Hello,

We sell table tennis gear to families and clubs, and we want a ball launcher robot that stands free on the end of the table, so that one person can train alone. It will be made for us under contract, 20,000 a year.

It must throw 40+ balls (40.0 to 40.6 mm) at 3 to 15 m/s, with topspin or backspin up to 50 turns a second at 10 m/s, and also with none. The player may set sidespin by hand, up to full sidespin either way. A level shot should leave 200 to 300 mm above the table, where an opponent would hit it. We need aim of 20 degrees to each side, 15 down and 25 up, with a new spot for every ball at 60 balls a minute. For fast drills we want 90 balls a minute at one spot, from a store of at least 120 balls.

Players carry it to the hall. With the head straight it must fit a bag 700 mm long, 200 wide and 400 high, and weigh no more than 4.5 kg. It runs from our 24 V, 5 A adapter, which has a 5.5 x 2.5 mm barrel plug, and pairs by radio with our phone app.

It lives in dry rooms at 10 to 35 °C, with dust and floor fluff. A player must be able to clear a stuck ball without tools. Children will be near it, so fingers should not reach anything that can pinch them.

The contract factory has a press shop, CNC machining, tube bending, plastic and rubber moulding, die casting, painting, board assembly and final assembly. Motors, bearings, springs, cable sets and fasteners come from its regular suppliers.

Please send us a design we can take to tooling.

Kind regards

The designer's answer:

## What the shots demand

- **Speed.** A 2.7 g ball at 15 m/s carries 0.5 × 0.0027 × 15² = 0.30 J. The throw is short, so stored energy must supply it.
- **Spin.** 50 turns a second on a 40 mm ball is a surface speed of π × 0.04 × 50 = 6.3 m/s. At 10 m/s one side of the ball must be driven at 16.3 m/s and the other at 3.7 m/s.
- **Aim.** Corner to corner is 40 degrees in less than 1 s.
- **Store.** At 60 % fill, 120 balls of 33.5 cm³ need 6.7 litres.

## Where the balls wait, and how they rise

| Choice | Taken | Alternative | Why it loses |
|---|---|---|---|
| Throwing | Two wheels, each with its own motor | One wheel against a pad | Spin is tied to speed: 15 m/s brings 15 / (π × 0.04) = 119 turns a second, and a ball without spin is impossible |
| Sidespin | Head rolled by hand | Third wheel | A third motor and driver for a setting that may be made by hand |
| Store | Low, behind the head | Above the wheels | It puts 1.2 kg on the joints that aim, at least 269 mm up (exit at 200, wheels 69); the head itself has 0.5 kg |
| Lifting | A column of balls pushed up a tube | A plunger that lifts each ball | It needs a 177 mm stroke; the base is 120 mm high |
| Aiming | Only upper neck and head turn | Turn the whole robot | The full hopper alone, about 1.2 kg at 0.25 m, has 0.075 kg m²; the head has 0.010 |

The tube rises on the pan axis, so panning never breaks the ball path. The tilt pivot also lies on the path, 60 mm ahead and 242 mm above the table. The tube ends there are mitred by 16 degrees above and 10 below on each side. They leave the bore open through the travel and act as the stops.

All tubes have a bore of at least 42 mm, 1.4 mm over the largest ball, and both bends have a radius of 48 mm.

## Feeding without a jam

A six-pocket star turns in a round bowl and pushes each ball 1.2 to 1.5 mm above its centre. A stripper on the floor peels the ball into a tangent outlet. Ninety balls a minute need 15 rpm; the worm gear motor gives 24 rpm under load.

Its 0.5 N m is 0.5 / 0.0445 = 11 N at the ball track. The rising balls weigh about 0.12 N, so friction and the gate decide the load. The worm holds the column at rest.

Balls can arch over the hopper's opening. Ribs, wings of two heights and an upright spring on the rotor stir them. A second spring turns late balls away from the outlet. Six magnets and a Hall switch count the pockets; a late count makes the motor reverse 25 degrees and try again.

Two sprung tongues before the wheels stand 38 mm apart and hold the next ball back.

## Throwing wheels

The 50 mm wheels stand 88 mm apart, so the gap is 38 mm and squeezes a ball by 2.0 to 2.6 mm. At 8,000 rpm the rims run at 20.9 m/s.

The ball needs about 0.30 J / 19 mm = 16 N, or 0.2 N m at each wheel, against 0.03 N m from its motor. The wheels therefore work as flywheels. The two tyres alone, about 7.5 g each, hold about 1.4 J at 15 m/s.

## Turning the neck and lifting the head

Both axes use the same 42 mm geared stepper and 20-tooth, module 1.5 pinion.

| Axis | Needs | Has at 0.4 A | Speed |
|---|---|---|---|
| Pan, 78:20 | 0.13 N m for the head alone to reach 73°/s in 0.1 s; by estimate 0.5 N m with neck, motor, cable and drag | 2.1 N m | 73°/s |
| Tilt, 52:20 | 0.5 kg × 9.81 × 0.083 m = 0.41 N m | 1.4 N m | 60°/s |

Rated torque puts 36 N on either sector's teeth (1.4 / 0.039 or 2.1 / 0.0585). On the tilt sector's 6 mm face, the narrower of the two, that is 36 / (6 × 1.5 × 0.41) = 10 MPa; the pinion's teeth, with 0.32 for 0.41, see 12.5 MPa. The tilt drive's peak of 1.8 N m raises these to 12.5 and 16 MPa. Acetal yields at about 65 MPa and moist PA6 at about 40; wear and fatigue are to be tested.

The pan axis turns on one 50 x 65 x 7 bearing round the tube. The pan motor's housing and a clamp grip the tube between two collars, and a V key takes the drive's torque. Two 8 x 16 x 5 bearings carry the tilt.

Roll clicks every 45 degrees through two ball plungers. A tab stops it at 90 degrees each way, which protects the head's cable.

## Pieces and how they are made

At 20,000 a year, moulds suit nearly every made piece. Most tubes and covers are split on the middle plane, so curved ball paths need no curved cores.

| Pieces | Material | Process | What it asks of the shape |
|---|---|---|---|
| Tub, deck, rotor, neck covers, collar, head shells | PC-ABS | Injection moulding | Even walls, draft; a slide for the tub's ports |
| Riser, pan housing, clamp, elbow, wheel carrier, wheel hubs | PA6-GF30 | Injection moulding | Slides for the riser's bore and cross holes; one carrier moulding serves both sides |
| Bowl, duct, knuckle, pan sector | Acetal | Injection moulding | Slippery ball path, teeth moulded in |
| Pinions | PA6 | Injection moulding | D bore with a short straight grip |
| Socket, coupling nut | ABS | Injection moulding, thread turned | Run-out beside the thread |
| Guide, faceplate, badges | ABS | Injection moulding | Parting at the rim or back edge; the faceplate's gate at a hidden end |
| Hopper, lenses | PC | Injection moulding | Draft on the deep walls |
| Tyres | Natural rubber | Moulded onto the hub | A rib keys the tyre |
| Rotor hub | Zinc | Die casting, bore broached | Hexagon outside, D bore inside |
| Stirring springs | Stainless 304 | Coiled | Closed ends bonded on pegs |
| Boards | FR4 | Etched, reflow soldered | Peg or screws for location |

Motors, bearings, plungers, magnets, switch, supply socket, grommets and screws are bought.

## Cables across three moving joints

A 6.8 mm loom leaves the deck and enters the fixed lower neck. A 6 mm cable hangs in a loop from there to the head. A P-clip and bushes take the pull off the plugs. A loop under the deck gives about 90 mm, enough to lift the neck off and tip it aside.

Current is 2 × 1.1 A for the wheels, 2 × 0.4 A for the steppers, 0.22 A for the feed and 0.1 A for logic and lights: 3.3 A.

## Building and opening it

1. Socket, board and feeder go on the deck.
2. The coupling nut goes over the riser before the bearing, which is too large to pass it.
3. Elbow, pan drive, knuckle, wheels and head follow, then the covers.
4. The neck stands on its socket and the nut is tightened. The loom is plugged from below before the tub closes.
5. The hopper slides under a hook and takes one thumb screw.

For a stuck ball, the thumb screw frees the hopper and the hand nut frees the neck.

## Check against the brief

The model that follows still lacks the changes asked for below the table. Those that protect fingers must be drawn in before tooling is released.

| Target | Verdict |
|---|---|
| 40.0 to 40.6 mm balls | Met: tubes of 42 mm or more |
| 3 to 15 m/s | Rim speed reaches 20.9 m/s; slip and slow running to be tested |
| 50 turns/s at 10 m/s | Needs rims at 16.3 and 3.7 m/s, within range; grip to be tested |
| No spin; full sidespin | Met: equal wheel speeds; roll of 90° each way |
| Level exit 200 to 300 mm | Met: 242 mm |
| Aim 20° aside, 15° down, 25° up | Met: 25°, 20° and 33° at the stops |
| New spot at 60 a minute | Met: 40° takes 0.67 + 0.1 = 0.77 s on the slower axis, with ramps of 0.1 s; motor heat in such a drill to be tested |
| 90 balls a minute | Met by speed: 24 rpm × 6 = 144; freedom from jams to be tested |
| 120 balls | Met: about 8 litres, some 145 balls |
| Bag 700 x 200 x 400 mm | Met: 614 x 176 x 340 level; about 635 long and 377 high at the upper stop |
| 4.5 kg | Met as drawn: 4.0 kg empty, 4.3 kg with 120 balls |
| 24 V, 5 A adapter | Met: 3.3 A rated, 3.7 A at most; socket for the 5.5 x 2.5 mm plug |
| Radio pairing | Not shown: radio on the main board, button at the back; the buyer must give the app's protocol before pairing can be tested |
| Stands free | Met: four feet 241 x 134 mm apart. About the front pair the head has 0.5 × 0.136 = 0.07 kg m, the empty hopper 0.9 × 0.257 = 0.23 against it; about the rear pair the full hopper has 1.2 × 0.016 = 0.02, the head 0.5 × 0.377 = 0.19 against it |
| 10 to 35 °C, dust and fluff | To be tested: the motors' heat at 35 °C, and dust, since the covers meet without lips or seals; the bowl has dust holes |
| Stuck ball without tools | Met at the open bowl and the riser's foot; to be tested in the duct, elbow and head, where the ball must be pushed from an end |
| No pinch points | Missed at the mouth, at the feed rotor and between the hood and the head with its collar, where the gap closes to about 3 mm as the head tilts up, and between the turning neck and the hopper, where it closes to about 8 mm; the guards round the tilt gears are to be tested |

The mouth has to pass a ball, so a finger can touch the turning rubber about 27 mm behind the face. Soft tyres and weak motors are no guard: the mouth needs light sprung flaps that open only outward, by hand too when a ball is stuck, and what they cost in speed, spin and aim must be tested. A hand in the open hopper can reach the feed rotor, which pushes with about 11 N at the ball track, or 18 N at its motor's peak of 0.8 N m. The hopper needs a lid, and a switch that cuts the feed motor while the lid is open or the hopper is off; 4.5 − 4.0 = 0.5 kg is left for them, the flaps and the changes below, or 0.2 kg with 120 balls aboard. How a switch wired to the base can sense the lid of a hopper that lifts off has to be worked out.

Between head and hood, 25 mm must stay open for a finger (ISO 13854), so the head must sit about 25 − 3 = 22 mm further forward, and a soft sleeve must close the gap where the collar swings in under the hood. Collar, gear guards and tilt load, with the sleeve's drag, have to be worked out again for that; the bag still takes the length of 614 + 22 = 636 mm. Behind the neck, its upper cover must be drawn in or the hopper moved back by about 25 − 8 = 17 mm, which makes 653 mm at most.

Other trade-offs:
- Without power the head may sink to its lower stop. The motor's maker must state its holding torque without current; below 0.5 × 9.81 × (0.083 + 0.022) / 2.6 = 0.20 N m the head, once moved forward, needs a balance spring.
- The steppers normally run on 0.24 A. By estimate they may take 0.4 A only half of the time, or they overheat in their covers. The controller must therefore allow each of them 30 s at 0.4 A in any 60 s, then drop it to 0.24 A, which still gives the tilt about 1.4 × 0.24 / 0.4 = 0.84 N m for its 0.41. This limit isn't in the model yet.
- The neck has no plug of its own, so removing it fully means opening the base.
- There is no emergency stop; the rocker switch cuts all drives.

design.py (build123d, millimetres) builds the pieces and their assembly, and ends with product, the parts list, where each made piece names the folder of its shop programs. Its other words: bodies: what moves as one, the first standing still; joins: how the copies of a body hold; joints: a tree, each at 0 in the pose drawn; stops: copies that meet at the end of a range; couples: gears, screws, belts and cables; followers: pushed along until they touch; cables: drawn only; order: each copy with the way it comes from, and how far; show: about six seconds of the product at work; yearly: how many are made in a year; spec: the ratings, loads, sizes and flows of such a product; drives: what moves each axis; tools: tool points with their payload. Part 1 of 3:

FILE: design.py
"""Two-wheel table tennis robot. It shoots toward -y; the origin lies on the table under the pan axis."""
import functools
import math

from build123d import *


# Axes
PAN_SEAM = 191
TILT_Y, TILT_Z = -60, 242
FEED_Y = 186
WHEEL_Y, WHEEL_Z = -83, 44  # from the tilt pivot

# Ball path, for 40+ balls of 40.0 to 40.6 mm
BORE, BEND = 42, 48
TRACK_Z, ORBIT, POCKETS = 65.5, 44.5, 6
OUTLET_TURN = -math.degrees(math.asin(ORBIT / FEED_Y))  # the outlet's tangent aims at the pan axis
OUTLET_RUN = math.sqrt(FEED_Y**2 - ORBIT**2)

# Mouldings and their screws
WALL, BOWL_WALL, DECK_T, TUB_WALL = 2.5, 3, 3, 3.5
DRAFT = math.tan(math.radians(0.7))
PILOT, SMALL_PILOT, CLEAR, SEAT = 2.35, 1.75, 3.2, 2.5  # for tapping screws 2.9 and 2.2
BOSS, WELL, WELL_BOSS, SPIGOT = 6, 6.2, 9, 1.5
BOARD_T = 1.6

# Grommet, moulded onto the end of the head cable's jacket
GROMMET_HOLE, GROMMET_T = 12, 3  # its groove
GROMMET_LIP, GROMMET_F = 2, 2  # its flanges
GROMMET_SEAT = GROMMET_HOLE + 0.2

# Strain relief bush for a 12 x 10.8 hole in a panel of 0.8 to 2.4
BUSH_HOLE, BUSH_FLATS, BUSH_PANEL = 12, 10.8, 2.4
BUSH_HEAD, BUSH_HEAD_T, BUSH_TAIL = 15, 6.4, 9.6
BUSH_WALL = 2.2  # what is left of a wall round a bush
LOOM_D, HEAD_CABLE_D = 6.8, 6

# Feed gear motor
FEED_BOX_L = 46  # gearbox length
FEED_BOX_W = 32  # gearbox width
FEED_BOX_H = 25  # gearbox height
FEED_END = 14.5  # from the shaft to the gearbox's far end
FEED_MOTOR = 24.4  # motor diameter
FEED_MOTOR_L = 31  # motor length
FEED_SHAFT = 6  # output shaft's diameter
FEED_OUT = 14  # shaft beyond the mounting face
FEED_FLAT = 5.5  # shaft across its flat
FEED_FLAT_L = 11  # length of the flat
FEED_BOSS = 10  # diameter of the bush round the shaft
FEED_BOSS_H = 0.8  # height of that bush
FEED_HX = 33  # fixing holes, along the gearbox
FEED_HY = 18  # fixing holes, across
FEED_SCREW = 3  # fixing thread, metric coarse
FEED_DEEP = 5  # depth of the thread
SHAFT_TAP = 6  # depth of the thread in the end of each motor shaft

# Base
DECK_Z = 120
DECK_UNDER = DECK_Z - DECK_T
TUB_ROWS = [(2.5, -37.5, 252, 80), (100, -39.2, 274, 81.7), (DECK_UNDER, -39.5, 274.3, 82)]  # z, front, back, half width
TUB_CORNER, TUB_EDGE = 24, 6
ARCH = [(16, 2.5), (28, 7), (52, 11), (100, 12.5), (167, 8.5), (224, 2.5)]
SIDE_RECESS = (68, 166, 10, 76)  # from y, to y, depth, top
FRONT_RECESS = (-17, 17, 6, 93)
RECESS_CORNER, RECESS_BLEND = 3.5, 1.5
PORT_RECESS, PORT_Y, PORT_Z = (-50, 50, 37), 250, 22  # its roof stays clear of the hanging feed bowl
PORT_WALL, ROCKER_HOLE = 2.3, (19.4, 13)  # the 21 x 15 rocker switch snaps into 2.5 at most
ROCKER_X, BUTTON_X, JACK_X = -24, 2, 26
JACK_NECK, JACK_FLATS, JACK_L, JACK_TAG = 12, 11, 14, 4.5  # panel socket for a 5.5 x 2.5 barrel plug
JACK_PANEL, JACK_NUT = 2, 4.3  # its nut: where the data sheet draws it, and its height
FEET = [(x, y) for y in (-7, 234) for x in (-67, 67)]
TUB_POSTS, POST_TOP = [(-56, -17), (56, -17), (-67.5, 222), (67.5, 222)], 94
CROSS_RIBS, LONG_RIBS, RIB_TOP = (10, 45, 82, 117, 150), (-46, 0, 46), 26
WELL_PLAN = (117, 255, 67, 20)  # front, back, half width, corner
DECK_CABLE, DECK_HOLE, DECK_PANEL = (67, 46), 14, 1.5  # a rubber grommet; the loom's plugs pass its hole
LOOM_CLIP, CLIP_Z, LOOM_BEND = (40, 2), 110, 22  # the loom's axis in its P-clip, and the end of the clip's boss
CLIP_D, CLIP_W, CLIP_T, CLIP_REACH = 6.4, 10, 1.2, 11.5  # screwed shut, it squeezes the loom and takes the pull off its plugs
HOOK_Y, HOOK_W, HOOK_PLAY = 256, 20, 0.3
HOPPER_SCREW, THUMB_SEAT = (-36, 117), 132
INSERT_D, INSERT_L, INSERT_HOLE = 4, 4, 5.5  # heat-set M3 inserts and the depth of their holes
MAIN_BOARD, MAIN_AT = (116, 60), (-14, 72, 99)
MAIN_HOLES = [(x, y) for x in (-53, 53) for y in (-25, 25)]
MAIN_PLUGS = {"supply": -42, "button": -31, "feed motor": -23, "feed sensor": -13, "pan": 44}  # along the rear edge
LOOM_PLUGS = {"power": 13, "signals": 1, "tilt": -12}  # along the left edge

# Hopper
HOPPER_WALL, HOPPER_CORNER = 3.5, 22
HOPPER_ROWS = [(DECK_Z, 100, 381, 82.5), (315, 96.6, 420, 86)]
HOPPER_SLOPE_Y, HOPPER_SLOPE = 274, 30.5
HOPPER_RECESS = (207, 304, 11, 268)
RAMPS, RAMP_SLOPE = (12.5, 30, 47.5), 10  # ribs that carry the slope on to the opening
RIM_OUT, RIM_H = 2, 3
FLUTE_W, FLUTE_PITCH, FLUTE_DEEP = 9, 18, 0.4

# Feeder, about the rotor's axis with the outlet toward -y
BOWL_R, BOWL_TOP = 65.3, 88.7
BOWL_FLOOR = TRACK_Z - BORE / 2
BOWL_UNDER = BOWL_FLOOR - BOWL_WALL
BOWL_EAR_R, BOWL_EAR_ANGLES = 74.5, (70, 150, 235)
OUTLET_END, OUTLET_SOCKET = -72, 8
GUIDE_SCREWS, GUIDE_RIBS = [(72, -45), (17.5, -71)], [(49, 2), (56, 4)]  # the ribs roll a ball off toward the dome
FEED_MOTOR_HOLES = [(FEED_END - FEED_BOX_L / 2 + x * FEED_HX / 2, y * FEED_HY / 2) for x in (-1, 1) for y in (-1, 1)]
STAR_R, STAR_UNDER, STAR_TOP = 48, 66, 70  # it pushes each ball just above its centre, and passes over the stripper
STRIPPER_TIP = -19
DOME_R, DOME_FOOT, DOME_TOP, ROTOR_TOP = 21, 48, 113, 119  # the foot and its magnets pass over the heads of the motor's screws
DOME_RIB, WING_R, WING_T, WING_TOPS = 3.5, 40, 2, (102, 80)  # each tooth carries a curved wing that ramps up to the dome, high and low in turn
HEX_FLATS, HEX_BORE = 10, (FEED_SHAFT + 0.05, FEED_FLAT + 0.05)  # the zinc hub between shaft and rotor
FEED_MAGNET_R, FEED_MAGNET = 23, (6, 10)  # their poles alternate, so that the Hall switch lets go between two
SPRING_D, SPRING_WIRE, SPRING_L, SPRING_PEG = 8, 1, 36, 7
ROTOR_SPRING = (18, 18, 117)  # radius, angle, z: it sweeps the hopper's opening and breaks arches
GUIDE_SPRING = (70, 17, 93)  # it lies across the track ahead of the guide and turns late balls away
GUIDE_R, GUIDE_NOSE = 36, 4
FEED_SENSOR = (FEED_MAGNET_R, 18, BOWL_UNDER - 4.6)  # the board's parts face the rotor
DUCT_WALL = 2
DUCT_END = OUTLET_RUN + OUTLET_END - 0.3
DUCT_SCREWS = [(92, 38, 90), (92, 93, -90), (33.5, 99, 225), (-5.5, 60, 45)]  # y, z, way to the tube

# Riser and coupling
SOCKET_D, SOCKET_TOP, SOCKET_FLANGE = 69, 131, 3
THREAD_D, THREAD_PITCH, THREAD_MINOR = 60, 1.5, 58.4  # the thread is chased on the lathe, since no core here unscrews
THREAD_END = DECK_Z + SOCKET_FLANGE + 1.5 * THREAD_PITCH  # below it lies the tool's run-out
NUT_THREAD, NUT_THREAD_END = THREAD_END + 0.6, SOCKET_TOP + 0.5  # the nut is counterbored below its thread, so it clamps before either end could bind
SOCKET_PILOT, SOCKET_SCREW_R = 46.2, 26.3
NUT_D, NUT_UNDER, NUT_TOP, NUT_RIBS = 67, 123.3, 135.5, 28
RISER_D, RISER_TOP = 46.6, 175
RISER_PEG_R, RISER_PEG_D, RISER_PEG_L = 25.6, 3.6, 3
COLLAR_R = 26.5  # the riser's collars pass the nut's bore

# Pan and tilt drives
MODULE, PINION_TEETH, PAN_TEETH, TILT_TEETH, BACKLASH = 1.5, 20, 78, 52, 0.24
PINION_L, PINION_FACE, PINION_GAP, PINION_END = 16, 8, 4, 2
STEPPER_SHAFT, STEPPER_FLAT = 6, 5
PAN_CENTRES = MODULE * (PINION_TEETH + PAN_TEETH) / 2
TILT_CENTRES, TILT_MESH = MODULE * (PINION_TEETH + TILT_TEETH) / 2, 37.5
STEPPER_D, STEPPER_L, STEPPER_OFFSET, STEPPER_EARS, STEPPER_EAR_T = 42, 26, 9.5, 25, 1
SHELF_Z, SHELF_T = 154.5, 2.5
PAN_BEARING, BEARING_Z = (50, 65, 7), 163
SECTOR_Z, SECTOR_SCREW = 172.5, (7, 45.2)
SECTOR_DOWEL, DOWEL_D = (15, 36.5), 3  # one on each elbow half sets the sector on the pan axis
CLAMP_TOP, CLAMP_SLIT, CLAMP_SCREW = 160, 1, (31.5, 155.3)  # housing and clamp are drawn shut round the riser; x and z of their screws
CUP_FOOT, GUARD_R, GUARD_TOP = 161, 35.8, 175  # a wall keeps the head cable's cores off the turning cup
PAN_STOP, STOP_D = 25, 7.6
SNAP_RING = (53.4, 48.8, 1.5)  # SW 50
PAN_MOTOR_Y = PAN_CENTRES - STEPPER_OFFSET
PAN_SENSOR_Z = 178.5
ELBOW_WALL = 2.5
ELBOW_SCREWS = [(38.3, 165.8, 180), (-30.2, 178.1, 0), (28, 183, 180), (-48, 213.5, 90), (24.2, 220.3, 200)]
TILT_MOTOR_X, TILT_MOTOR_TURN = 11.5, 153
TILT_SENSOR = (-42, 286.5, 17)  # y, z, x
TILT_DOWN, TILT_UP = -20, 33
MITRE_UP, MITRE_DOWN = 16, 10  # elbow and knuckle are each cut back by these, so that the bore stays full at any tilt; the cut ends are the stops
GUARD_GAP, GUARD_TURNS, GUARD_APRON, BLANK_END = 2.2, (78, 99), (5, -13), 103  # ribs in the hood and a blank on the sector keep fingers from the teeth
CHEEK_X, PIVOT_BEARING = 24.5, (8, 16, 5)
SENSOR_BOARD, SENSOR_REACH = (12, 26), 18
SENSOR_PEG, SENSOR_PEG_D = (-3.3, -11.5), 2  # from its screw: the peg that clocks each sensor board
MAGNET_D, MAGNET_BORE, MAGNET_T, MAGNET_POST = 8, 3, 3, 7.2  # the rings that mark home
PRESS, SHAFT_PRESS = 0.08, 0.06  # interference at the bearings' rings and on the D shafts
SEAT_PLAY, CRUSH_RIB = 0.4, 2  # a bearing's moulded seat stands off by this, and round ribs take up the scatter

# Neck covers. Outlines are poles (share of the length, share of the half width).
NECK_OUTLINE = [(0, 0), (0.004, 0.3), (0.008, 0.55), (0.025, 0.66), (0.11, 0.76), (0.3, 0.96), (0.53, 1.03), (0.77, 0.91), (0.94, 0.56), (0.995, 0.2), (1, 0)]
HOOD_OUTLINE = [(0, 0), (0.004, 0.34), (0.008, 0.68), (0.025, 0.83), (0.11, 0.91), (0.3, 1), (0.55, 1.02), (0.8, 0.97), (0.96, 0.72), (0.995, 0.3), (1, 0)]
LOWER_NECK_ROWS = [(120, -45, 93, 47), (135, -45, 96.5, 51), (150, -45.5, 97.5, 53.5), (165, -46.5, 97, 54.5), (179, -49, 94.5, 55), (193, -56, 90.5, 55)]  # z, front, back, half width
LOWER_NECK_STEP = (37, 149, 122)  # y of the step, underside ahead of it and behind it
UPPER_NECK_ROWS = [((-52, 185), (93, 185), 55, 0), ((-55, 188), (78, 214), 54.5, 0), ((-58, 190.5), (52, 245), 53, 0.1), ((-61, 192.5), (18, 270), 51, 0.3),
                   ((-65, 195), (-22, 290), 48, 0.7), ((-72, 199), (-62, 304), 44, 1), ((-90, 207), (-100, 313), 37, 1)]  # chin, back, half width, share of the hood's outline
HOOD_EDGE = [(-60, 191), (-73, 212), (-82, 234), (-85, 254), (-82.7, 274), (-75.9, 292.4), (-63.5, 309)]
DRUM_ROWS = [(0, -14, 284, 39, 14), (15, -14, 283.5, 38, 13.5), (30, -14, 282, 35.4, 12.5), (43, -13.5, 279.5, 31.8, 11.3), (55, -13, 277, 27.5, 10)]  # x, y, z, radius, tip radius
DRUM_TIP, DRUM_LEAN = (-44, 214), 3.5
BADGE_D, BADGE_SINK, BADGE_PORT = 46, 0.7, 38
BADGE_RING = (1.8, 0.6)  # the bead round each badge: width, height
SEAM_GAP, EDGE_ROUND, DRUM_BLEND = 0.3, 1, 2
LOWER_NECK_SCREWS = [(-40, 181.3, 8), (-38.2, 157, 10), (90, 146, 0)]  # y, z, and where the bosses meet
UPPER_NECK_SCREWS = [(27, 251.5, 0), (77, 201, 0), (-41, 200, 10), (-61, 296, 0)]
HOUSING_SCREWS = [(PAN_MOTOR_Y, 180, STEPPER_EARS + 3.5), (-19, 180, 39.5)]
ELBOW_PEG = (2, 201, 33)
NECK_OPENING = 66
SIDE_CABLE, FRONT_CABLE = (56, 149.5, 43.5), (-47, 168)  # y, z, x of the panel; y, z

# Knuckle, collar and head, about the tilt pivot
JOURNAL_D, FLANGE_D, CLICK_Y, CLICKS = 47, 55, -53.5, 8
NOTCH_DEEP, NOTCH_FLANK, CLICK_BALL, PLUNGER_Z = 1.7, 35, 5, 28
COLLAR_ROWS = [(-13.5, 32.5, 37.5), (-28, 33.3, 39.2), (-43.4, 37, 44.5)]  # y, half width, half height
COLLAR_SCREWS = [(-31, 29.5), (-31, -29.5)]
WHEEL_D, WHEEL_W, HUB_D = 50, 14, 42
CARRIER_X, CARRIER_WALL, CARRIER_END = 10, 2, -109.8
CARRIER_SCREWS = [(-55, 60, 210), (-106, 67, -45)]
WHEEL_MOTOR_HOLES = 8.5
GATE_ROOT, GATE_TIP, GATE_Y = -95, -66.2, -72
GATE_W, GATE_T, GATE_SLOT, GATE_REACH = 4, 1.1, 1.3, 2  # each tongue presses a passing ball with about 1 N
HEAD_ROWS = [(-136, -75, -54, 27.5, 25, 37.5, 71), (-121, -82.5, -53, 33.5, 26, 44, 82.5), (-105, -88, -52, 39.5, 28, 50, 91.5), (-88, -90, -51, 44, 30.5, 53.5, 96.5),
             (-70, -87.5, -50, 46, 33, 54, 98), (-48, -77.5, -49, 45.5, 36.5, 51.5, 95.5), (-24, -60, -46, 40, 41, 44, 90)]  # y, bottom, lower crease z and x, upper crease z and x, top
HEAD_BACK = [(-48.5, -104), (-46, -45), (-45, 0), (-44.3, 40), (-39.8, 63), (-28, 91), (-20, 104)]
HEAD_OPENING = 65
HEAD_SCREWS = [(-79, 87, 0), (-74, -80, 0)]
HEAD_SIDE_SCREWS = [(-54, -3, 40), (-101, -3, 37.5)]
HEAD_CABLE = (-33, -46.7, -44)  # in the head's back, below the roll axis and to its right
FACE_Y, FACE_R, FACE_T = -119.5, 215, 2
MOUTH_D, THROAT_D = 65, 55
LENS_W, LENS_L, LENS_Z = 11, 26, 53.5
LIGHT_BOARD, LIGHT_Y, LIGHT_HOLES = (36, 22), -115.2, [(-13.5, 6), (13.5, 6)]
HEAD_BOARD, HEAD_BOARD_AT = (60, 34), (-82, -46, 16)  # y, z, x: on the right carrier, so it is plugged before the shells go on
HEAD_BOARD_HOLES = [(-26, -13), (26, 13)]
HEAD_PLUGS = {"motor": -1, "light": -15}  # along the long edges
HEAD_INLETS = {"power": (6, -4), "signals": (6, 4)}  # upright, for the head cable
PLUG_Z = BOARD_T + 2.5

SIDE, FRONT = Plane.YZ, Plane.XZ  # heights on them are +x and -y
UP, DOWN, LEFT, RIGHT, SHOT, BACK = (0, 0, 1), (0, 0, -1), (1, 0, 0), (-1, 0, 0), (0, -1, 0), (0, 1, 0)


def cone(d, a, b, at=(0, 0), plane=Plane.XY, draft=1):
    """A post of diameter d at height a that narrows toward b; it widens if draft is negative."""
    foot = Plane(plane.from_local_coords((*at, a)), plane.x_dir, plane.z_dir * math.copysign(1, b - a))
    return Solid.make_cone(d / 2, d / 2 - draft * DRAFT * abs(b - a), abs(b - a), foot) if draft else Solid.make_cylinder(d / 2, abs(b - a), foot)


def rod(d, a, b, at=(0, 0), plane=Plane.XY):
    return cone(d, a, b, at, plane, 0)


def block(x, y, z):
    return Solid.make_box(x[1] - x[0], y[1] - y[0], z[1] - z[0], Plane((x[0], y[0], z[0])))


def outline(points, radius=0, gap=0):
    """A polygon with round corners, drawn in by gap."""
    area = sum(a[0] * b[1] - a[1] * b[0] for a, b in zip(points, [*points[1:], points[0]]))
    corners = []
    for k, point in enumerate(points):
        one, two = ((Vector(b) - Vector(a)).normalized().rotate(Axis.Z, math.copysign(90, area)) for a, b in ((points[k - 1], point), (point, points[(k + 1) % len(points)])))
        corners.append(Vector(point) + (one + two) * gap / (1 + one.dot(two)))
    face = Face(Wire.make_polygon(corners))
    return (face.fillet_2d(radius - gap, face.vertices()) if radius else face).outer_wire()


def slab(points, a, b, plane=Plane.XY, radius=0, draft=1):
    """The polygon at height a, drafted toward b."""
    return Solid.make_loft([plane.offset(a) * outline(points, radius), plane.offset(b) * outline(points, radius, draft * DRAFT * abs(b - a))], True)


def rect(u0, u1, v0, v1):
    return [(u0, v0), (u1, v0), (u1, v1), (u0, v1)]


def turned(profile, axis=Axis.Z):
    """A ring about z or y from points (radius, height)."""
    return Solid.revolve(Face(Wire.make_polygon([(-r, 0, h) if axis.direction.Z else (-r, h, 0) for r, h in profile])), 360, axis)


def polar(r, angle):
    return r * math.cos(math.radians(angle)), r * math.sin(math.radians(angle))


def inset(points, gap):
    """An open line of points, moved to its right."""
    moved = []
    for k, (u, v) in enumerate(points):
        (a, b), (c, d) = points[max(k - 1, 0)], points[min(k + 1, len(points) - 1)]
        run = math.hypot(c - a, d - b)
        moved.append((u + gap * (d - b) / run, v - gap * (c - a) / run))
    return moved


def lines(*points):
    return [Edge.make_line(a, b) for a, b in zip(points, points[1:])]


def plan(z, front, back, half, corner, gap=0):
    return Plane.XY.offset(z) * outline(rect(-half, half, front, back), corner, gap)


def side_plane(x, y, z, turn):
    """A place with its z along +x."""
    return Location(SIDE.shift_origin((0, y, z)).offset(x)) * Rot(0, 0, turn)


def facing(point, way):
    """The place of a screw whose head bears at point and looks along way."""
    return Location(Plane(point, z_dir=way))


def d_shaft(d, flat, a, b):
    """A shaft along z with its flat toward +x."""
    return rod(d, a, b) - block((flat - d / 2, d), (-d, d), (a - 1, b + 1))


def d_bore(d, flat, mouth, floor):
    """A hub's seat on that shaft: straight for 7 mm from its floor, then drafted toward its mouth below."""
    d, flat, knee = d - SHAFT_PRESS, flat - SHAFT_PRESS, floor - 7
    return d_shaft(d, flat, knee, floor) + (cone(d, knee, mouth, draft=-0.8) & slab(rect(-d, flat - d / 2, -d, d), knee, mouth, draft=-0.8))


def bush_hole(inner=-BUSH_WALL - 0.5, outer=0.5):
    return cone(BUSH_HOLE, inner, outer, draft=-1) & slab(rect(-BUSH_HOLE, BUSH_HOLE, -BUSH_FLATS / 2, BUSH_FLATS / 2), inner, outer, draft=-1)


def rounded(solid, radius, where, edges=None):
    """Blends the edges whose middle lies where the test holds."""
    return solid.fillet(radius, [edge for edge in edges or solid.edges() if where(edge @ 0.5)])


def sensor_peg(post, way=1):
    """In the frame of a sensor board's screw: the peg that stands toward way, on a post of that length."""
    peg = cone(SENSOR_PEG_D - 0.1, 0, way * BOARD_T, SENSOR_PEG, draft=0) + Solid.make_cone(SENSOR_PEG_D / 2 - 0.05, 0.5, 0.6, Plane((*SENSOR_PEG, way * BOARD_T), z_dir=(0, 0, way)))
    return peg + cone(SENSOR_PEG_D + 1.6, 0, -way * post, SENSOR_PEG, draft=-1)


def toothed(teeth, first, last, middle):
    """Involute teeth number first to last, counted from the angle middle; a sector is closed through its centre."""
    pitch, step = MODULE * teeth / 2, 360 / teeth
    base, root, tip = pitch * math.cos(math.radians(20)), pitch - 1.25 * MODULE, pitch + MODULE
    involute = lambda r: math.degrees(math.tan(t := math.acos(base / r)) - t)
    half = lambda r: math.degrees((math.pi * MODULE - BACKLASH) / 4 / pitch) + involute(pitch) - involute(max(r, base))
    low, edges = max(root, base), []
    for k in range(first, last + 1):
        spot = lambda r, side: polar(r, middle + k * step + side * half(r))
        for side in (-1, 1):
            edges.append(Edge.make_three_point_arc(spot(low, side), spot(pitch, side), spot(tip, side)))
            edges += lines(spot(root, side), spot(low, side)) if low > root else []
        edges += lines(spot(tip, -1), spot(tip, 1))
        gap = polar(root, middle + (k + 1) * step - half(root))
        edges += lines(spot(root, 1), gap) if k < last or last - first + 1 == teeth else lines(spot(root, 1), (0, 0), polar(root, middle + first * step - half(root)))
    return Face(Wire(edges))


def bent_tube(d, start, centre, sweep, end):
    """A round bar in the plane x = 0: upright from start at y = 0, round the bend's centre, then level to y = end."""
    y, z = centre
    arc = Solid.revolve(Face(Wire.make_circle(d / 2, Plane((0, 0, z), (-1, 0, 0), (0, 0, 1)))), 90, Axis((0, y, z), (1, 0, 0)))
    upright = Solid.make_cylinder(d / 2, abs(z - start), Plane((0, 0, min(start, z)), (-1, 0, 0), (0, 0, 1)))
    return arc + upright + Solid.make_cylinder(d / 2, abs(end - y), Plane((0, min(y, end), z + sweep * BEND), (-1, 0, 0), (0, 1, 0)))


# Base

def recess(sizes, wall, bottom, face, lean):
    """A sunk panel with sloping ends in a wall that faces +x at x = face and leans out as it rises."""
    start, end, deep, top = sizes
    wires = []
    for z in (bottom - 5, top + wall):
        x, ease = face + (z - bottom) * lean - wall, (top - z) * DRAFT / 2 + wall * 0.4
        wires.append(Plane.XY.offset(z) * outline([(x + 8, start - 8 - ease), (x - deep, start + deep - ease), (x - deep, end - deep + ease), (x + 8, end + 8 + ease), (x + 30, end + 8 + ease), (x + 30, start - 8 - ease)], 8))
    room = Solid.make_loft(wires, True)
    return room.fillet(RECESS_CORNER + wall, room.faces().sort_by(Axis.Z)[-1].edges())


def sunk(hull, panels, wall):
    """The hull with its sunk panels, whose mouths are blended on the outside."""
    cut = hull - panels
    return cut if wall else cut.fillet(RECESS_BLEND, new_edges(hull, *panels, combined=cut))


@functools.cache
def tub_hull(wall=0):
    (z0, front, _, half), (z1, front1, _, half1), (z2, *rim) = TUB_ROWS
    hull = Solid.make_loft([plan(z + wall * (z == z0), *row, TUB_CORNER, wall) for z, *row in TUB_ROWS], True)
    arch = [(y, z + wall) for y, z in ARCH]
    arch = Wire([Edge.make_spline(arch), *lines(arch[-1], (arch[-1][0] + 40, arch[-1][1] - 4.5), (arch[0][0] - 10, arch[-1][1] - 4.5), arch[0])])
    hull = hull.fillet(TUB_EDGE - wall, hull.faces().sort_by(Axis.Z)[0].edges())
    hull -= Solid.extrude(SIDE.offset(-100) * Face(arch), (200, 0, 0))
    if not wall:
        hull = hull.fillet(3, [e for e in hull.edges() if e.length > 100 and e.center().Z < 15 and abs(e.center().X) > 70])
    side = recess(SIDE_RECESS, wall, z0, half, (half1 - half) / (z1 - z0))
    groove = recess(FRONT_RECESS, wall, z0, -front, (front - front1) / (z1 - z0)).rotate(Axis.Z, -90)
    ports = slab(rect(PORT_RECESS[0] - wall, PORT_RECESS[1] + wall, PORT_Y - wall * PORT_WALL / TUB_WALL + (PORT_RECESS[2] + wall - PORT_Z) * DRAFT, 290), PORT_RECESS[2] + wall, -3, radius=4, draft=-1)
    return sunk(hull, [side, side.mirror(SIDE), groove], wall) - ports


PORTS = Plane((0, PORT_Y, PORT_Z), (1, 0, 0), (0, 1, -DRAFT))


def port_holes(outer=1):
    wall, inner = Plane(PORTS.origin, (1, 0, 0), (0, 1, 0)), -PORT_WALL - 0.5
    x, z = (side / 2 for side in ROCKER_HOLE)
    return [slab(rect(ROCKER_X - x, ROCKER_X + x, -z, z), inner, outer, wall, draft=-1), cone(8.2, inner, outer, (BUTTON_X, 0), wall, -1),
            cone(JACK_NECK + 0.2, inner, outer, (JACK_X, 0), wall, -1) & slab(rect(0, 50, -JACK_FLATS / 2 - 0.1, JACK_FLATS / 2 + 0.1), inner, outer, wall, draft=-1)]


def make_base_tub():
    bottom = TUB_ROWS[0][0]
    with BuildPart() as tub:
        add(tub_hull())
        add(tub_hull(TUB_WALL), mode=Mode.SUBTRACT)
        ribs = [slab(rect(-90, 90, y - 1.1, y + 1.1), 0, RIB_TOP) for y in CROSS_RIBS] + [slab(rect(x - 1.1, x + 1.1, -50, CROSS_RIBS[-1] + 0.5), 0, RIB_TOP - 1) for x in LONG_RIBS]
        add([rib & tub_hull(TUB_WALL - 1) for rib in ribs])
        add([cone(12, POST_TOP, bottom + 2, at, draft=-1) for at in TUB_POSTS])
        webs = [slab(rect(*sorted((x, math.copysign(90, x))), y - 1.5, y + 1.5), 0, POST_TOP - 8, draft=0.75) for x, y in TUB_POSTS]
        webs += [slab(rect(x - 1.5, x + 1.5, -50, y), 0, POST_TOP - 9, draft=0.75) for x, y in TUB_POSTS[:2]]
        add([web & tub_hull(TUB_WALL - 1) for web in webs])  # tie the tall posts to the walls
        add([cone(8, POST_TOP - SEAT, 0, at, draft=-1) for at in TUB_POSTS], mode=Mode.SUBTRACT)
        add([rod(CLEAR, POST_TOP - 5, POST_TOP + 1, at) for at in TUB_POSTS], mode=Mode.SUBTRACT)
        add([rod(10.4, 0, bottom + 0.5, at) for at in FEET], mode=Mode.SUBTRACT)
        add(port_holes(), mode=Mode.SUBTRACT)
    return tub.part


FEEDER = Pos(0, FEED_Y, 0) * Rot(0, 0, OUTLET_TURN)
RISER = Rot(0, 0, OUTLET_TURN)
BOWL_EARS = [polar(BOWL_EAR_R, a) for a in BOWL_EAR_ANGLES]
SOCKET_SCREWS = [polar(SOCKET_SCREW_R, OUTLET_TURN + 90 * k) for k in range(4)]
MAIN_SCREWS = [(MAIN_AT[0] + x, MAIN_AT[1] + y) for x, y in MAIN_HOLES]
CLIP_SCREW = LOOM_CLIP[0], LOOM_CLIP[1] + CLIP_REACH
DECK_BOSSES = ([(at, POST_TOP, POST_TOP + 12 if at[1] > WELL_PLAN[0] else DECK_UNDER + 0.8) for at in TUB_POSTS] + [(at, MAIN_AT[2] + BOARD_T, DECK_UNDER) for at in MAIN_SCREWS] + [(CLIP_SCREW, CLIP_Z, DECK_UNDER + 0.8)]
               + [(tuple((FEEDER * Pos(*at)).position)[:2], BOWL_TOP, BOWL_TOP + 8.5) for at in BOWL_EARS])  # place, end, and floor of the pilot hole
FUNNEL_UNDER = BOWL_TOP + WALL + 0.5


def funnel(wall=0):
    r = BOWL_R - 0.8
    return Solid.make_loft([plan(FUNNEL_UNDER, FEED_Y - r, FEED_Y + r, r, r - 2, -wall), plan(DECK_Z - wall / 2, *WELL_PLAN, -wall)], True)


def spring_notch():
    x, y, z = GUIDE_SPRING
    return slab(rect(ORBIT, x + 4, y - SPRING_D + 1, y + SPRING_D - 2), BOWL_TOP, z + SPRING_D - 2)


def hook_window():
    return block((-HOOK_W / 2 - 0.2, HOOK_W / 2 + 0.2), (HOOK_Y + 3, HOOK_Y + 8.2), (DECK_UNDER - 1, DECK_Z + HOPPER_WALL + HOOK_PLAY))


def make_deck():
    rim = TUB_ROWS[-1][1:]
    with BuildPart() as deck:
        with BuildSketch(Plane.XY.offset(DECK_UNDER)):
            with Locations((0, (rim[0] + rim[1]) / 2)):
                RectangleRounded(2 * rim[2], rim[1] - rim[0], TUB_CORNER)
        extrude(amount=DECK_T)
        fillet(deck.edges().group_by(Axis.Z)[-1], DECK_T - 0.5)
        skirt = lambda gap: Solid.extrude(Face(plan(DECK_UNDER, *rim, TUB_CORNER, TUB_WALL + gap)), (0, 0, -2.5))
        add(skirt(0.4) - skirt(2.2))  # locates the deck in the tub
        add(funnel(DECK_T))
        add([cone(BOSS, z, DECK_UNDER + 1, at, draft=-0.8) for at, z, _ in DECK_BOSSES])
        add([slab(rect(-72, 52, y - 0.9, y + 0.9), DECK_UNDER + 1, DECK_UNDER - 6) for y in (38, 104)])  # ribs
        add([cone(2 * INSERT_D, DECK_UNDER - 4, DECK_UNDER + 1, HOPPER_SCREW, draft=-1), cone(CLIP_W - 1, CLIP_Z, DECK_UNDER + 1, CLIP_SCREW, draft=-1)])
        add([funnel(), FEEDER * spring_notch()], mode=Mode.SUBTRACT)
        add(cone(2 * INSERT_D, DECK_Z, DECK_Z - 14, HOPPER_SCREW, draft=-1) & funnel(1))  # the insert's lug stands out into the funnel
        add([cone(PILOT, z, floor, at, draft=0.8) for at, z, floor in DECK_BOSSES], mode=Mode.SUBTRACT)
        add(slab(rect(-HOOK_W / 2, HOOK_W / 2, HOOK_Y, HOOK_Y + 8), DECK_Z, DECK_Z + HOPPER_WALL + HOOK_PLAY + 2.2))
        add(hook_window(), mode=Mode.SUBTRACT)
        with BuildSketch(Plane.XY.offset(DECK_Z)):
            Circle(SOCKET_PILOT / 2 + 0.1)
            with Locations(*SOCKET_SCREWS):
                Circle(CLEAR / 2)
        extrude(amount=-DECK_T, mode=Mode.SUBTRACT)
        add([rod(DECK_HOLE, DECK_UNDER, DECK_Z, DECK_CABLE), cone(DECK_HOLE + 4.6, DECK_UNDER, DECK_Z - DECK_PANEL, DECK_CABLE)], mode=Mode.SUBTRACT)
        add(cone(INSERT_D, DECK_Z, DECK_Z - INSERT_HOLE, HOPPER_SCREW), mode=Mode.SUBTRACT)
    return deck.part


@functools.cache
def hopper_hull(wall=0):
    (z0, *foot), (z1, *rim) = HOPPER_ROWS
    hull = Solid.make_loft([plan(z0 + wall, *foot, HOPPER_CORNER, wall), plan(z1, *rim, HOPPER_CORNER, wall)], True)
    slope = Plane((0, HOPPER_SLOPE_Y, z0), (1, 0, 0), (0, *polar(1, HOPPER_SLOPE + 90)))
    hull = hull.split(slope.offset(wall))
    hull = hull.fillet(5 - wall, [e for e in hull.edges() if abs(slope.to_local_coords(e.center()).Z - wall) < 0.01 and e.center().Z > z0 + 10])
    side = recess(HOPPER_RECESS, wall, z0, foot[2], (rim[2] - foot[2]) / (z1 - z0))
    return sunk(hull, [side, side.mirror(SIDE)], wall)


def flutes(foot, top, across, places):
    """Shallow bands that run up a flat wall from the point foot to the point top."""
    up = Vector(top) - Vector(foot)
    wall = Plane(Vector(foot) - up * 0.05, across, up)
    half = FLUTE_W / 2
    band = lambda u: Face(Wire.make_polygon([(u - half - 1, -1), (u + half + 1, -1), (u + half - FLUTE_DEEP, FLUTE_DEEP), (u - half + FLUTE_DEEP, FLUTE_DEEP)]))
    return [Solid.extrude(wall * band(u), up * 1.05) for u in places]


def make_hopper():
    (z0, front0, back0, half0), (z1, front1, back1, half1) = HOPPER_ROWS
    spread = lambda count: [(k - (count - 1) / 2) * FLUTE_PITCH for k in range(count)]
    with BuildPart() as hopper:
        add(hopper_hull())
        side = flutes((half0, 252.5, z0), (half1, 252.5, z1), (0, 1, 0), spread(15))
        add(side + [s.mirror(SIDE) for s in side], mode=Mode.SUBTRACT)
        add(flutes((0, front0, z0), (0, front1, z1), (1, 0, 0), spread(7)), mode=Mode.SUBTRACT)
        add(flutes((0, back0, z0), (0, back1, z1), (-1, 0, 0), spread(7)), mode=Mode.SUBTRACT)
        with BuildSketch(Plane.XY.offset(z1)):
            with Locations((0, (front1 + back1) / 2)):
                RectangleRounded(2 * (half1 + RIM_OUT), back1 - front1 + 2 * RIM_OUT, HOPPER_CORNER + RIM_OUT)
        rim = extrude(amount=-RIM_H, mode=Mode.PRIVATE)
        add(rim.fillet(1.2, rim.edges().filter_by(Plane.XY)))
        add(hopper_hull(HOPPER_WALL), mode=Mode.SUBTRACT)
        ramp = Plane((0, WELL_PLAN[1], z0 + HOPPER_WALL + 5), (1, 0, 0), (0, *polar(1, RAMP_SLOPE + 90)))
        ramps = [slab(rect(k * x - 1.1, k * x + 1.1, WELL_PLAN[1] + 0.7, 320), z0, z0 + 30).split(ramp, Keep.BOTTOM) for x in RAMPS for k in (-1, 1)]
        add([rib & hopper_hull(HOPPER_WALL - 0.5) for rib in ramps])
        with BuildSketch(Plane.XY.offset(z0)):
            with Locations((0, (WELL_PLAN[0] + WELL_PLAN[1]) / 2)):
                RectangleRounded(2 * WELL_PLAN[2] + 1, WELL_PLAN[1] - WELL_PLAN[0] + 1, WELL_PLAN[3])
            with Locations((0, HOOK_Y)):
                Rectangle(HOOK_W + 0.4, 6.4)  # notch round the deck's hook
            with Locations(HOPPER_SCREW):
                Circle(INSERT_D + 0.5, mode=Mode.SUBTRACT)
        extrude(amount=HOPPER_WALL + 0.5, mode=Mode.SUBTRACT)
        add(cone(2 * INSERT_D + 1, z0 + HOPPER_WALL, THUMB_SEAT, HOPPER_SCREW))  # an insert in this boss keeps the thumb screw captive
        add([cone(INSERT_D, THUMB_SEAT, THUMB_SEAT - INSERT_HOLE, HOPPER_SCREW), cone(3.6, THUMB_SEAT, z0, HOPPER_SCREW)], mode=Mode.SUBTRACT)
    return hopper.part


# Feeder

def bowl_room(gap=0):
    """The inside of bowl, outlet and the duct's socket, grown by gap."""
    under = BOWL_FLOOR - gap
    half, seat = BORE / 2 + gap, BORE / 2 + DUCT_WALL + 0.2 + gap
    return (cone(2 * (BOWL_R + gap), under, BOWL_TOP, draft=-1) + slab(rect(ORBIT - half, ORBIT + half, OUTLET_END - 1, 0), under, BOWL_TOP, draft=-1)
            + slab(rect(ORBIT - seat, ORBIT + seat, OUTLET_END - OUTLET_SOCKET - 3 * (gap < BOWL_WALL), OUTLET_END + 0.5 + gap), under - DUCT_WALL - 0.1, BOWL_TOP, draft=-1))


def make_feed_bowl():
    x, y, z = FEED_SENSOR
    inner = ORBIT - BORE / 2
    with BuildPart() as bowl:
        add(bowl_room(BOWL_WALL))
        with BuildSketch(Plane.XY.offset(BOWL_TOP)):
            for angle in BOWL_EAR_ANGLES:
                with Locations(polar(BOWL_EAR_R - 3, angle)):
                    SlotCenterToCenter(6, 9, rotation=angle)
        extrude(amount=-SEAT)
        add([cone(BOSS + 1.5, BOWL_TOP, BOWL_TOP - 10, at) for at in GUIDE_SCREWS])
        add([cone(5.5, BOWL_UNDER, z, (x, y)), Pos(x, y, z) * sensor_peg(BOWL_UNDER - z, -1)])
        add(bowl_room(), mode=Mode.SUBTRACT)
        add(slab(rect(inner - 3, inner + 0.1, -65, STRIPPER_TIP), BOWL_FLOOR, STAR_UNDER - 1, radius=1.4))  # the stripper peels each ball out of its pocket
        add([rod(CLEAR, BOWL_TOP, BOWL_TOP - SEAT, at) for at in BOWL_EARS], mode=Mode.SUBTRACT)
        add([cone(PILOT, BOWL_TOP, BOWL_TOP - 8.5, at) for at in GUIDE_SCREWS], mode=Mode.SUBTRACT)
        add(cone(SMALL_PILOT, z, z + 5.5, (x, y)), mode=Mode.SUBTRACT)
        with BuildSketch(Plane.XY.offset(BOWL_UNDER)):
            Circle(FEED_BOSS / 2 + 1.5)  # clear of the hub's corners
            with Locations(*FEED_MOTOR_HOLES):
                Circle(1.7)
            with PolarLocations(ORBIT + 10, 5, 195, 75):
                Circle(3.5)  # dust holes
        extrude(amount=BOWL_WALL, mode=Mode.SUBTRACT)
    return bowl.part


SPRINGS = [Pos(*polar(*ROTOR_SPRING[:2]), ROTOR_SPRING[2]), facing(GUIDE_SPRING, RIGHT)]


def spring_peg():
    """The closed end coils are bedded on it in epoxy, which keys into them like a thread."""
    d = SPRING_D - 2 * SPRING_WIRE - 0.1
    return turned([(0, -1), (d / 2, -1), (d / 2, 0), (d / 2 - 0.08, SPRING_PEG - 1), (d / 2 - 0.6, SPRING_PEG), (0, SPRING_PEG)])


def make_ball_guide():
    inner, outer, end, top, (x, y, z) = ORBIT - BORE / 2, ORBIT + BORE / 2, OUTLET_END - OUTLET_SOCKET, BOWL_TOP + WALL, GUIDE_SPRING
    with BuildPart() as guide:
        with BuildSketch(Plane.XY.offset(BOWL_TOP)):
            Polygon((inner - 11, end), (outer + 6, end), (outer + 11, -50), (outer + 11, -38), (x + 5, -20), (x + 5, y + 4.6), (x + 0.1, y + 4.6), (x + 0.1, y - 7), (outer - 2, y - 7),
                    (outer - 9, GUIDE_NOSE), (inner, GUIDE_NOSE), (inner - 11, -30), align=None)
            Circle(GUIDE_R, mode=Mode.SUBTRACT)  # clear of the wings
            fillet(vertices(), 1.2)
            with Locations(*GUIDE_SCREWS):
                Circle(CLEAR / 2, mode=Mode.SUBTRACT)
        extrude(amount=WALL)
        add([turned([(r - 1, top), (r + 1, top), (r + 0.8, top + high), (r - 0.8, top + high)]) & slab([(0, 0), polar(90, -72), polar(90, -2)], top, top + 5) for r, high in GUIDE_RIBS])
        lug = slab([(x + 0.1, BOWL_TOP), (x + 4, BOWL_TOP), (x + 2.4, z + SPRING_D / 2), (x + 0.1, z + SPRING_D / 2), (x, z)], 6 - y, -6 - y, FRONT, draft=0)
        add([lug & slab(rect(x - 1, x + 5, y - 4.2, y + 4.2), BOWL_TOP, z + SPRING_D), SPRINGS[1] * spring_peg()])
    return guide.part


def dome_outline(r):
    """Half a section of the rotor's dome above its star, on the front plane."""
    shoulder = DOME_TOP - DOME_R
    start, middle, end = (Vector(0, shoulder) + polar(r, angle) for angle in (0, 40, 82))
    return FRONT * Face(Wire([Edge.make_three_point_arc(start, middle, end), *lines(end, (0, end.Y), (0, STAR_UNDER), (r + (shoulder - STAR_UNDER) * DRAFT, STAR_UNDER), start)]))


FEED_MAGNETS = [polar(FEED_MAGNET_R, (k + 0.5) * 360 / POCKETS) for k in range(POCKETS)]
FEED_SHAFT_TOP = BOWL_UNDER + FEED_OUT
HEX_FOOT = FEED_SHAFT_TOP - FEED_FLAT_L
ROTOR_SCREW_Z = FEED_SHAFT_TOP + SEAT


def hexagon(play=0):
    return slab([polar((HEX_FLATS + play) / math.sqrt(3), 60 * k + 30) for k in range(6)], HEX_FOOT, FEED_SHAFT_TOP, draft=1.4)


def hub_lead_in():
    return Solid.make_cone(HEX_BORE[0] / 2 + 0.4, HEX_BORE[1] - HEX_BORE[0] / 2 - 0.1, 1, Plane.XY.offset(HEX_FOOT))


def make_rotor_hub():
    with BuildPart() as hub:
        add(hexagon())
        add([d_shaft(*HEX_BORE, HEX_FOOT, FEED_SHAFT_TOP), hub_lead_in()], mode=Mode.SUBTRACT)
    return hub.part

def make_feed_rotor():
    step, waist = 360 / POCKETS, ORBIT * math.cos(math.pi / POCKETS)  # a tooth is thinnest at its waist
    post = polar(*ROTOR_SPRING[:2])
    with BuildPart() as rotor:
        add(cone(2 * STAR_R, STAR_UNDER, STAR_TOP))
        add([cone(BORE - 0.2, STAR_UNDER, STAR_TOP, polar(ORBIT, k * step), draft=-1) for k in range(POCKETS)], mode=Mode.SUBTRACT)
        revolve(dome_outline(DOME_R), Axis.Z)
        add([cone(2 * DOME_R + 0.4, STAR_UNDER, DOME_FOOT), *(cone(FEED_MAGNET[0] + 3.2, STAR_UNDER, DOME_FOOT, at) for at in FEED_MAGNETS)])
        band = cone(2 * WING_R + WING_T, STAR_TOP, DOME_TOP, (waist, WING_R)) - cone(2 * WING_R - WING_T, STAR_TOP, DOME_TOP, (waist, WING_R), draft=-1)
        for k, top in enumerate(WING_TOPS * (POCKETS // 2)):
            ramp = slab([(DOME_R - 3, STAR_TOP), (STAR_R - 0.5, STAR_TOP), (STAR_R - 0.6, STAR_TOP + 2), (DOME_R + 0.5, top), (DOME_R - 6, top)], -15, 5, FRONT, draft=0)
            add((band & ramp).rotate(Axis.Z, (k + 0.5) * step))
        crest = [(DOME_R + DOME_RIB - 0.3, DOME_TOP - 15), (17, ROTOR_TOP - 7), (6, ROTOR_TOP - 0.5)]
        rib = FRONT.offset(-2) * Face(Wire([Edge.make_three_point_arc(*crest), *lines(crest[-1], (6, STAR_TOP), (DOME_R + DOME_RIB, STAR_TOP), crest[0])]))
        rib = Solid.extrude(rib, (0, -4, 0)) & slab(rect(0, 30, -1.4, 1.4), STAR_TOP, ROTOR_TOP)
        add([rib.rotate(Axis.Z, ROTOR_SPRING[1] + k * step) for k in range(POCKETS)])  # stirring ribs; the first carries the spring
        add([cone(SPRING_D + 0.4, ROTOR_SPRING[2], STAR_TOP, post, draft=-0.8), SPRINGS[0] * spring_peg()])
        add(cone(15, DOME_TOP - 4, ROTOR_TOP))
        revolve(dome_outline(DOME_R - WALL), Axis.Z, mode=Mode.SUBTRACT)
        add(cone(2 * (DOME_R - WALL) + 0.45, STAR_UNDER, DOME_FOOT, draft=-0.8), mode=Mode.SUBTRACT)
        add(cone(15, HEX_FOOT + 0.7, DOME_TOP - 3, draft=-0.8))
        add([cone(10, ROTOR_TOP, ROTOR_SCREW_Z), cone(2.8, ROTOR_SPRING[2] + SPRING_PEG, DOME_TOP - 8, post), rod(3.3, FEED_SHAFT_TOP, ROTOR_SCREW_Z)], mode=Mode.SUBTRACT)
        add(hexagon(0.1), mode=Mode.SUBTRACT)
        add([cone(FEED_MAGNET[0] + 0.2, DOME_FOOT + FEED_MAGNET[1], DOME_FOOT, at, draft=-0.8) + cone(FEED_MAGNET[0] - 1.2, DOME_FOOT, STAR_UNDER + 1, at) for at in FEED_MAGNETS], mode=Mode.SUBTRACT)
    return rotor.part


def make_stirring_spring():
    with BuildPart() as spring:
        with BuildSketch():
            Circle(SPRING_D / 2)
            Circle(SPRING_D / 2 - SPRING_WIRE, mode=Mode.SUBTRACT)
        extrude(amount=SPRING_L)
    return spring.part


# Half tubes: each is drawn on the +x side of its parting, and mirrored for the right side.

def ears(spots, through):
    """Lugs at the parting of two halves, and their holes: the screws pass through one half and cut into the other."""
    lugs, holes, d = [], [], WELL_BOSS - 0.6
    for y, z, way in spots:
        web = side_plane(0, y, z, way) * (block((0, 7), (-d / 2, d / 2), (0, SEAT)) + rod(d, 0, SEAT))
        if through:
            lugs.append(web + rod(d, SEAT, SEAT + SPIGOT, (y, z), SIDE))
            holes.append(rod(CLEAR, 0, 5, (y, z), SIDE) + rod(BOSS + 0.1, 0, SPIGOT, (y, z), SIDE))
        else:
            lugs.append(web + cone(BOSS + 0.4, 0, 6.5, (y, z), SIDE) + rod(BOSS - 0.1, 0, -SPIGOT, (y, z), SIDE))
            holes.append(cone(PILOT, -SPIGOT, 6.5, (y, z), SIDE))
    return lugs, holes


def duct_bar(d):
    return bent_tube(d, DECK_Z, (BEND, TRACK_Z + BEND), -1, DUCT_END + 5)


def duct_half(side):
    lugs, holes = ears(DUCT_SCREWS, side > 0)
    with BuildPart() as duct:
        add(duct_bar(BORE + 2 * DUCT_WALL) & slab(rect(-40, DUCT_END, 20, DECK_UNDER), 0, 30, SIDE))
        add(slab(rect(-6, 6, DECK_UNDER - 3, DECK_UNDER), 20, SOCKET_SCREW_R + 4.5, SIDE))  # fork for the socket's screw
        add(rod(CLEAR, DECK_UNDER - 4, DECK_UNDER, (SOCKET_SCREW_R, 0)) + slab(rect(-CLEAR / 2, CLEAR / 2, DECK_UNDER - 4, DECK_UNDER), SOCKET_SCREW_R, 35, SIDE, draft=-1), mode=Mode.SUBTRACT)
        add(lugs)
        add([duct_bar(BORE), *holes], mode=Mode.SUBTRACT)
        if side < 0:
            mirror(about=SIDE, mode=Mode.REPLACE)
    return duct.part


def make_duct_left():
    return duct_half(1)


def make_duct_right():
    return duct_half(-1)


# Riser, coupling and pan drive

RISER_PEGS = [polar(RISER_PEG_R, a) for a in (35, 215)]
RISER_FLANGE = [(28.7, SOCKET_TOP + 2), (RISER_D / 2, SOCKET_TOP + 2.7)]  # the cone that the nut draws down


def make_riser_socket():
    with BuildPart() as socket:
        with BuildSketch(Plane.XY.offset(DECK_Z)):
            Circle(SOCKET_D / 2)
        extrude(amount=SOCKET_FLANGE)
        fillet(socket.edges().group_by(Axis.Z)[-1], 1)
        add(rod(THREAD_D, DECK_Z + SOCKET_FLANGE, SOCKET_TOP))  # M60 x 1.5
        chamfer(socket.edges().group_by(Axis.Z)[-1], 0.9)
        add(rod(SOCKET_PILOT, DECK_UNDER + 0.1, DECK_Z))
        hollow = cone(THREAD_D - 5, DECK_Z, SOCKET_TOP - RISER_PEG_L + 0.2) - cone(BORE + 4.8, DECK_Z, SOCKET_TOP, draft=-1)
        add(hollow - [cone(2 * INSERT_D, DECK_Z, SOCKET_TOP, at, draft=-1) for at in SOCKET_SCREWS], mode=Mode.SUBTRACT)
        add(cone(BORE + 0.8, DECK_UNDER, SOCKET_TOP), mode=Mode.SUBTRACT)
        add([cone(INSERT_D, DECK_Z, DECK_Z + INSERT_HOLE, at) for at in SOCKET_SCREWS], mode=Mode.SUBTRACT)
        add([rod(RISER_PEG_D + 0.1, SOCKET_TOP, SOCKET_TOP - RISER_PEG_L, at) for at in RISER_PEGS], mode=Mode.SUBTRACT)
    return socket.part


def make_coupling_nut():
    (r0, z0), (r1, z1) = RISER_FLANGE
    seat = lambda r: (r, z0 + (z1 - z0) * (r0 - r) / (r0 - r1))
    with BuildPart() as nut:
        with BuildSketch(Plane.XZ):
            Polygon((THREAD_D / 2 + 0.5, NUT_UNDER), (NUT_D / 2, NUT_UNDER), (NUT_D / 2 - 0.15, NUT_TOP - 1), (NUT_D / 2 - 1, NUT_TOP), (27, NUT_TOP), seat(27), seat(THREAD_MINOR / 2 - 0.05),
                    (THREAD_MINOR / 2, NUT_THREAD_END), (THREAD_D / 2, NUT_THREAD_END), (THREAD_D / 2, NUT_THREAD), (THREAD_D / 2 + 0.3, NUT_THREAD - 0.3), align=None)
        revolve(axis=Axis.Z)
        grip = slab(rect(NUT_D / 2 - 1, NUT_D / 2 + 0.6, -2.6, 2.6), NUT_UNDER, NUT_TOP - 3, radius=0.6)
        add([grip.rotate(Axis.Z, k * 360 / NUT_RIBS) for k in range(NUT_RIBS)])
        with Locations((0, 0, NUT_TOP)):
            with PolarLocations(30, 4, 45):
                Hole(1.5, 0.8)
            with PolarLocations(NUT_D / 2, 2):
                Box(1.6, 1, 5.6, mode=Mode.SUBTRACT)  # index marks
    return nut.part


def riser_bore():
    return cone(BORE, RISER_TOP + 1, SOCKET_TOP, draft=-0.8)


def riser_key(play=0):
    """A V on the riser's back, which clocks the pan housing."""
    foot, tip = PAN_BEARING[0] / 2 - 1, COLLAR_R + play
    return slab([(foot - tip, foot), (tip - foot, foot), (0, tip)], SHELF_Z - 1, CLAMP_TOP + 1, draft=0)


def make_riser():
    r, seat, groove, clip = RISER_D / 2, PAN_BEARING[0] / 2, SNAP_RING[1] / 2, BEARING_Z + PAN_BEARING[2]
    with BuildPart() as riser:
        with BuildSketch(Plane.XZ):
            Polygon((20, SOCKET_TOP), (RISER_FLANGE[0][0], SOCKET_TOP), *RISER_FLANGE, (r, SHELF_Z - 2.7), (COLLAR_R, SHELF_Z - 2.2), (COLLAR_R, SHELF_Z - 0.1), (seat, SHELF_Z),
                    (seat, CLAMP_TOP + 0.1), (COLLAR_R, CLAMP_TOP + 0.2), (COLLAR_R, BEARING_Z - 0.04), (seat + PRESS / 2, BEARING_Z),  # the clamp's seat, and the bearing's shoulder
                    (seat + PRESS / 2, clip - 0.5), (groove, clip - 0.1), (groove, clip + SNAP_RING[2]), (seat - 0.05, clip + SNAP_RING[2] + 0.03),
                    (seat - 0.05, RISER_TOP - 2), (seat - 1, RISER_TOP - 0.4), (20, RISER_TOP + 0.1), align=None)
        revolve(axis=Axis.Z)
        add(riser_key(-0.02))
        peg = turned([(0, 0), (RISER_PEG_D / 2, 0), (RISER_PEG_D / 2, 0.6 - RISER_PEG_L), (RISER_PEG_D / 2 - 0.5, 0.1 - RISER_PEG_L), (0, 0.1 - RISER_PEG_L)])
        add([Pos(*at, SOCKET_TOP) * peg for at in RISER_PEGS])
        add(riser_bore(), mode=Mode.SUBTRACT)
    return riser.part


PAN_MOTOR_PILOTS = [((-STEPPER_EARS, PAN_MOTOR_Y), SHELF_Z + 22), ((STEPPER_EARS, PAN_MOTOR_Y), SHELF_Z + 16)]  # they also core out the towers above them


def tower(x, y, top, foot=SHELF_Z + 1):
    return slab(rect(x - 3.5, x + 3.5, y - 3.2, y + 3.2), top, foot, radius=1, draft=-0.8)


def tower_holes(reach=1):
    return [cone(PILOT - 0.15, -x + 8, -x - reach, (y, z), SIDE, -0.8) for y, z, x in HOUSING_SCREWS]


PAN_SENSOR_TURN = math.degrees(math.atan2(PAN_MOTOR_Y, STEPPER_EARS))
PAN_SENSOR = Pos(STEPPER_EARS, PAN_MOTOR_Y, PAN_SENSOR_Z) * Rot(0, 0, PAN_SENSOR_TURN - 90)
CLAMP_SCREWS = [(k * CLAMP_SCREW[0], CLAMP_SCREW[1]) for k in (-1, 1)]
CLAMP_SHELF = CLAMP_SCREW[1] + 3  # the clamp's own shelf lies above its screws
CORE_WAY = (35, 48.5, 17, 33)  # x and y of the channel that keeps the loom's cores under the sector's sweep


def sensor_arm(gap=0, back=PAN_MOTOR_Y - 1):
    """In plan: the arm that reaches over the sector with the sensor's peg."""
    x, y, _ = (PAN_SENSOR * Pos(*SENSOR_PEG)).position
    return rect(x - 2.3 - gap, x + 2.3 + gap, y - 2.3 - gap, back)


def sensor_window():
    """The mould's core reaches the arm through here."""
    return slab(sensor_arm(0.3, PAN_MOTOR_Y - 2.7), PAN_SENSOR_Z - 2.5, SHELF_Z - 1, draft=-0.8)


def core_way():
    x0, x1, y0, y1 = CORE_WAY
    return slab(rect(x0 + 2, x1 - 1.8, y0 - 1, y1 + 1), SHELF_Z - 1, CUP_FOOT + 0.7)


def make_pan_housing():
    top, (y, z, x), slit = SHELF_Z + SHELF_T, HOUSING_SCREWS[0], CLAMP_SLIT / 2
    lug, edge, arm = math.hypot(*SECTOR_SCREW), CORE_WAY[0] + 1, sensor_arm()
    stop = PAN_STOP + math.degrees(math.atan2(*SECTOR_SCREW) + 2 * math.asin((3.25 + STOP_D / 2 - 0.05) / 2 / lug))
    stops = [polar(lug, 90 + k * stop) for k in (-1, 1)]
    with BuildPart() as housing:
        with BuildSketch(Plane.XY.offset(SHELF_Z)):
            Polygon((-edge, -5), (edge, -5), (edge, 37), (26.5, 41), (26.5, 55), (31, 59), (31, 70), (16, 86), (-16, 86), (-31, 70), (-edge, 37), align=None)
            fillet(vertices(), 2.5)
            with Locations((0, PAN_CENTRES)):
                Circle(5.1, mode=Mode.SUBTRACT)  # pilot for the motor's boss
        extrude(amount=SHELF_T)
        add([cone(PAN_BEARING[0] + 7, top, CLAMP_TOP), *(rod(BOSS + 0.2, 0, -11.5, at, FRONT) for at in CLAMP_SCREWS)])
        add([cone(STOP_D, top, CUP_FOOT + 3.4, at) for at in stops])  # pan stops
        add(turned([(lug - 1.1, top), (lug + 1.1, top), (lug + 1, CLAMP_TOP), (lug - 1, CLAMP_TOP)]) & block((stops[1][0], stops[0][0]), (0, 60), (top, top + 5)))  # the rib that braces them
        add([slab(rect(k * STEPPER_EARS - 1, k * STEPPER_EARS + 1, 10, PAN_MOTOR_Y), top, CLAMP_TOP) for k in (-1, 1)])  # ribs
        add(slab(rect(-STEPPER_EARS, STEPPER_EARS, PAN_MOTOR_Y - 1, PAN_MOTOR_Y + 1), top, top + 6))
        add([tower(3.6 - x, y, z + 3.5), tower(STEPPER_EARS, PAN_MOTOR_Y, PAN_SENSOR_Z)])
        add(slab(rect(arm[0][0] - 0.3, STEPPER_EARS, PAN_MOTOR_Y - 3, PAN_MOTOR_Y + 0.4), top, PAN_SENSOR_Z - 0.2, draft=0.8))  # carries the arm, and ends clear of the pinion's teeth
        add([slab(arm, PAN_SENSOR_Z - 2.5, PAN_SENSOR_Z - 0.2), PAN_SENSOR * sensor_peg(1)])
        add(slab(rect(*CORE_WAY), SHELF_Z, CUP_FOOT + 2.5))
        add([rod(PAN_BEARING[0], SHELF_Z, CLAMP_TOP), riser_key(0.02), sensor_window(), core_way(), block((-50, 50), (-50, slit), (SHELF_Z - 5, BEARING_Z))], mode=Mode.SUBTRACT)
        add([cone(PILOT, SHELF_Z, z, at, draft=0.8) for at, z in PAN_MOTOR_PILOTS], mode=Mode.SUBTRACT)
        add(cone(SMALL_PILOT, PAN_SENSOR_Z, PAN_SENSOR_Z - 6, (STEPPER_EARS, PAN_MOTOR_Y)), mode=Mode.SUBTRACT)
        add([tower_holes()[0], *(rod(PILOT, 0, -10, at, FRONT) for at in CLAMP_SCREWS), *(cone(STOP_D - 4, CUP_FOOT + 4, top, at) for at in stops)], mode=Mode.SUBTRACT)
    return housing.part


def clamp_relief(gap=0):
    """Where the guard wall bridges a boss of the covers."""
    return slab(rect(-50, 50, -50, LOWER_NECK_SCREWS[1][0] + 5.2), SHELF_Z, CUP_FOOT + 1 + gap)
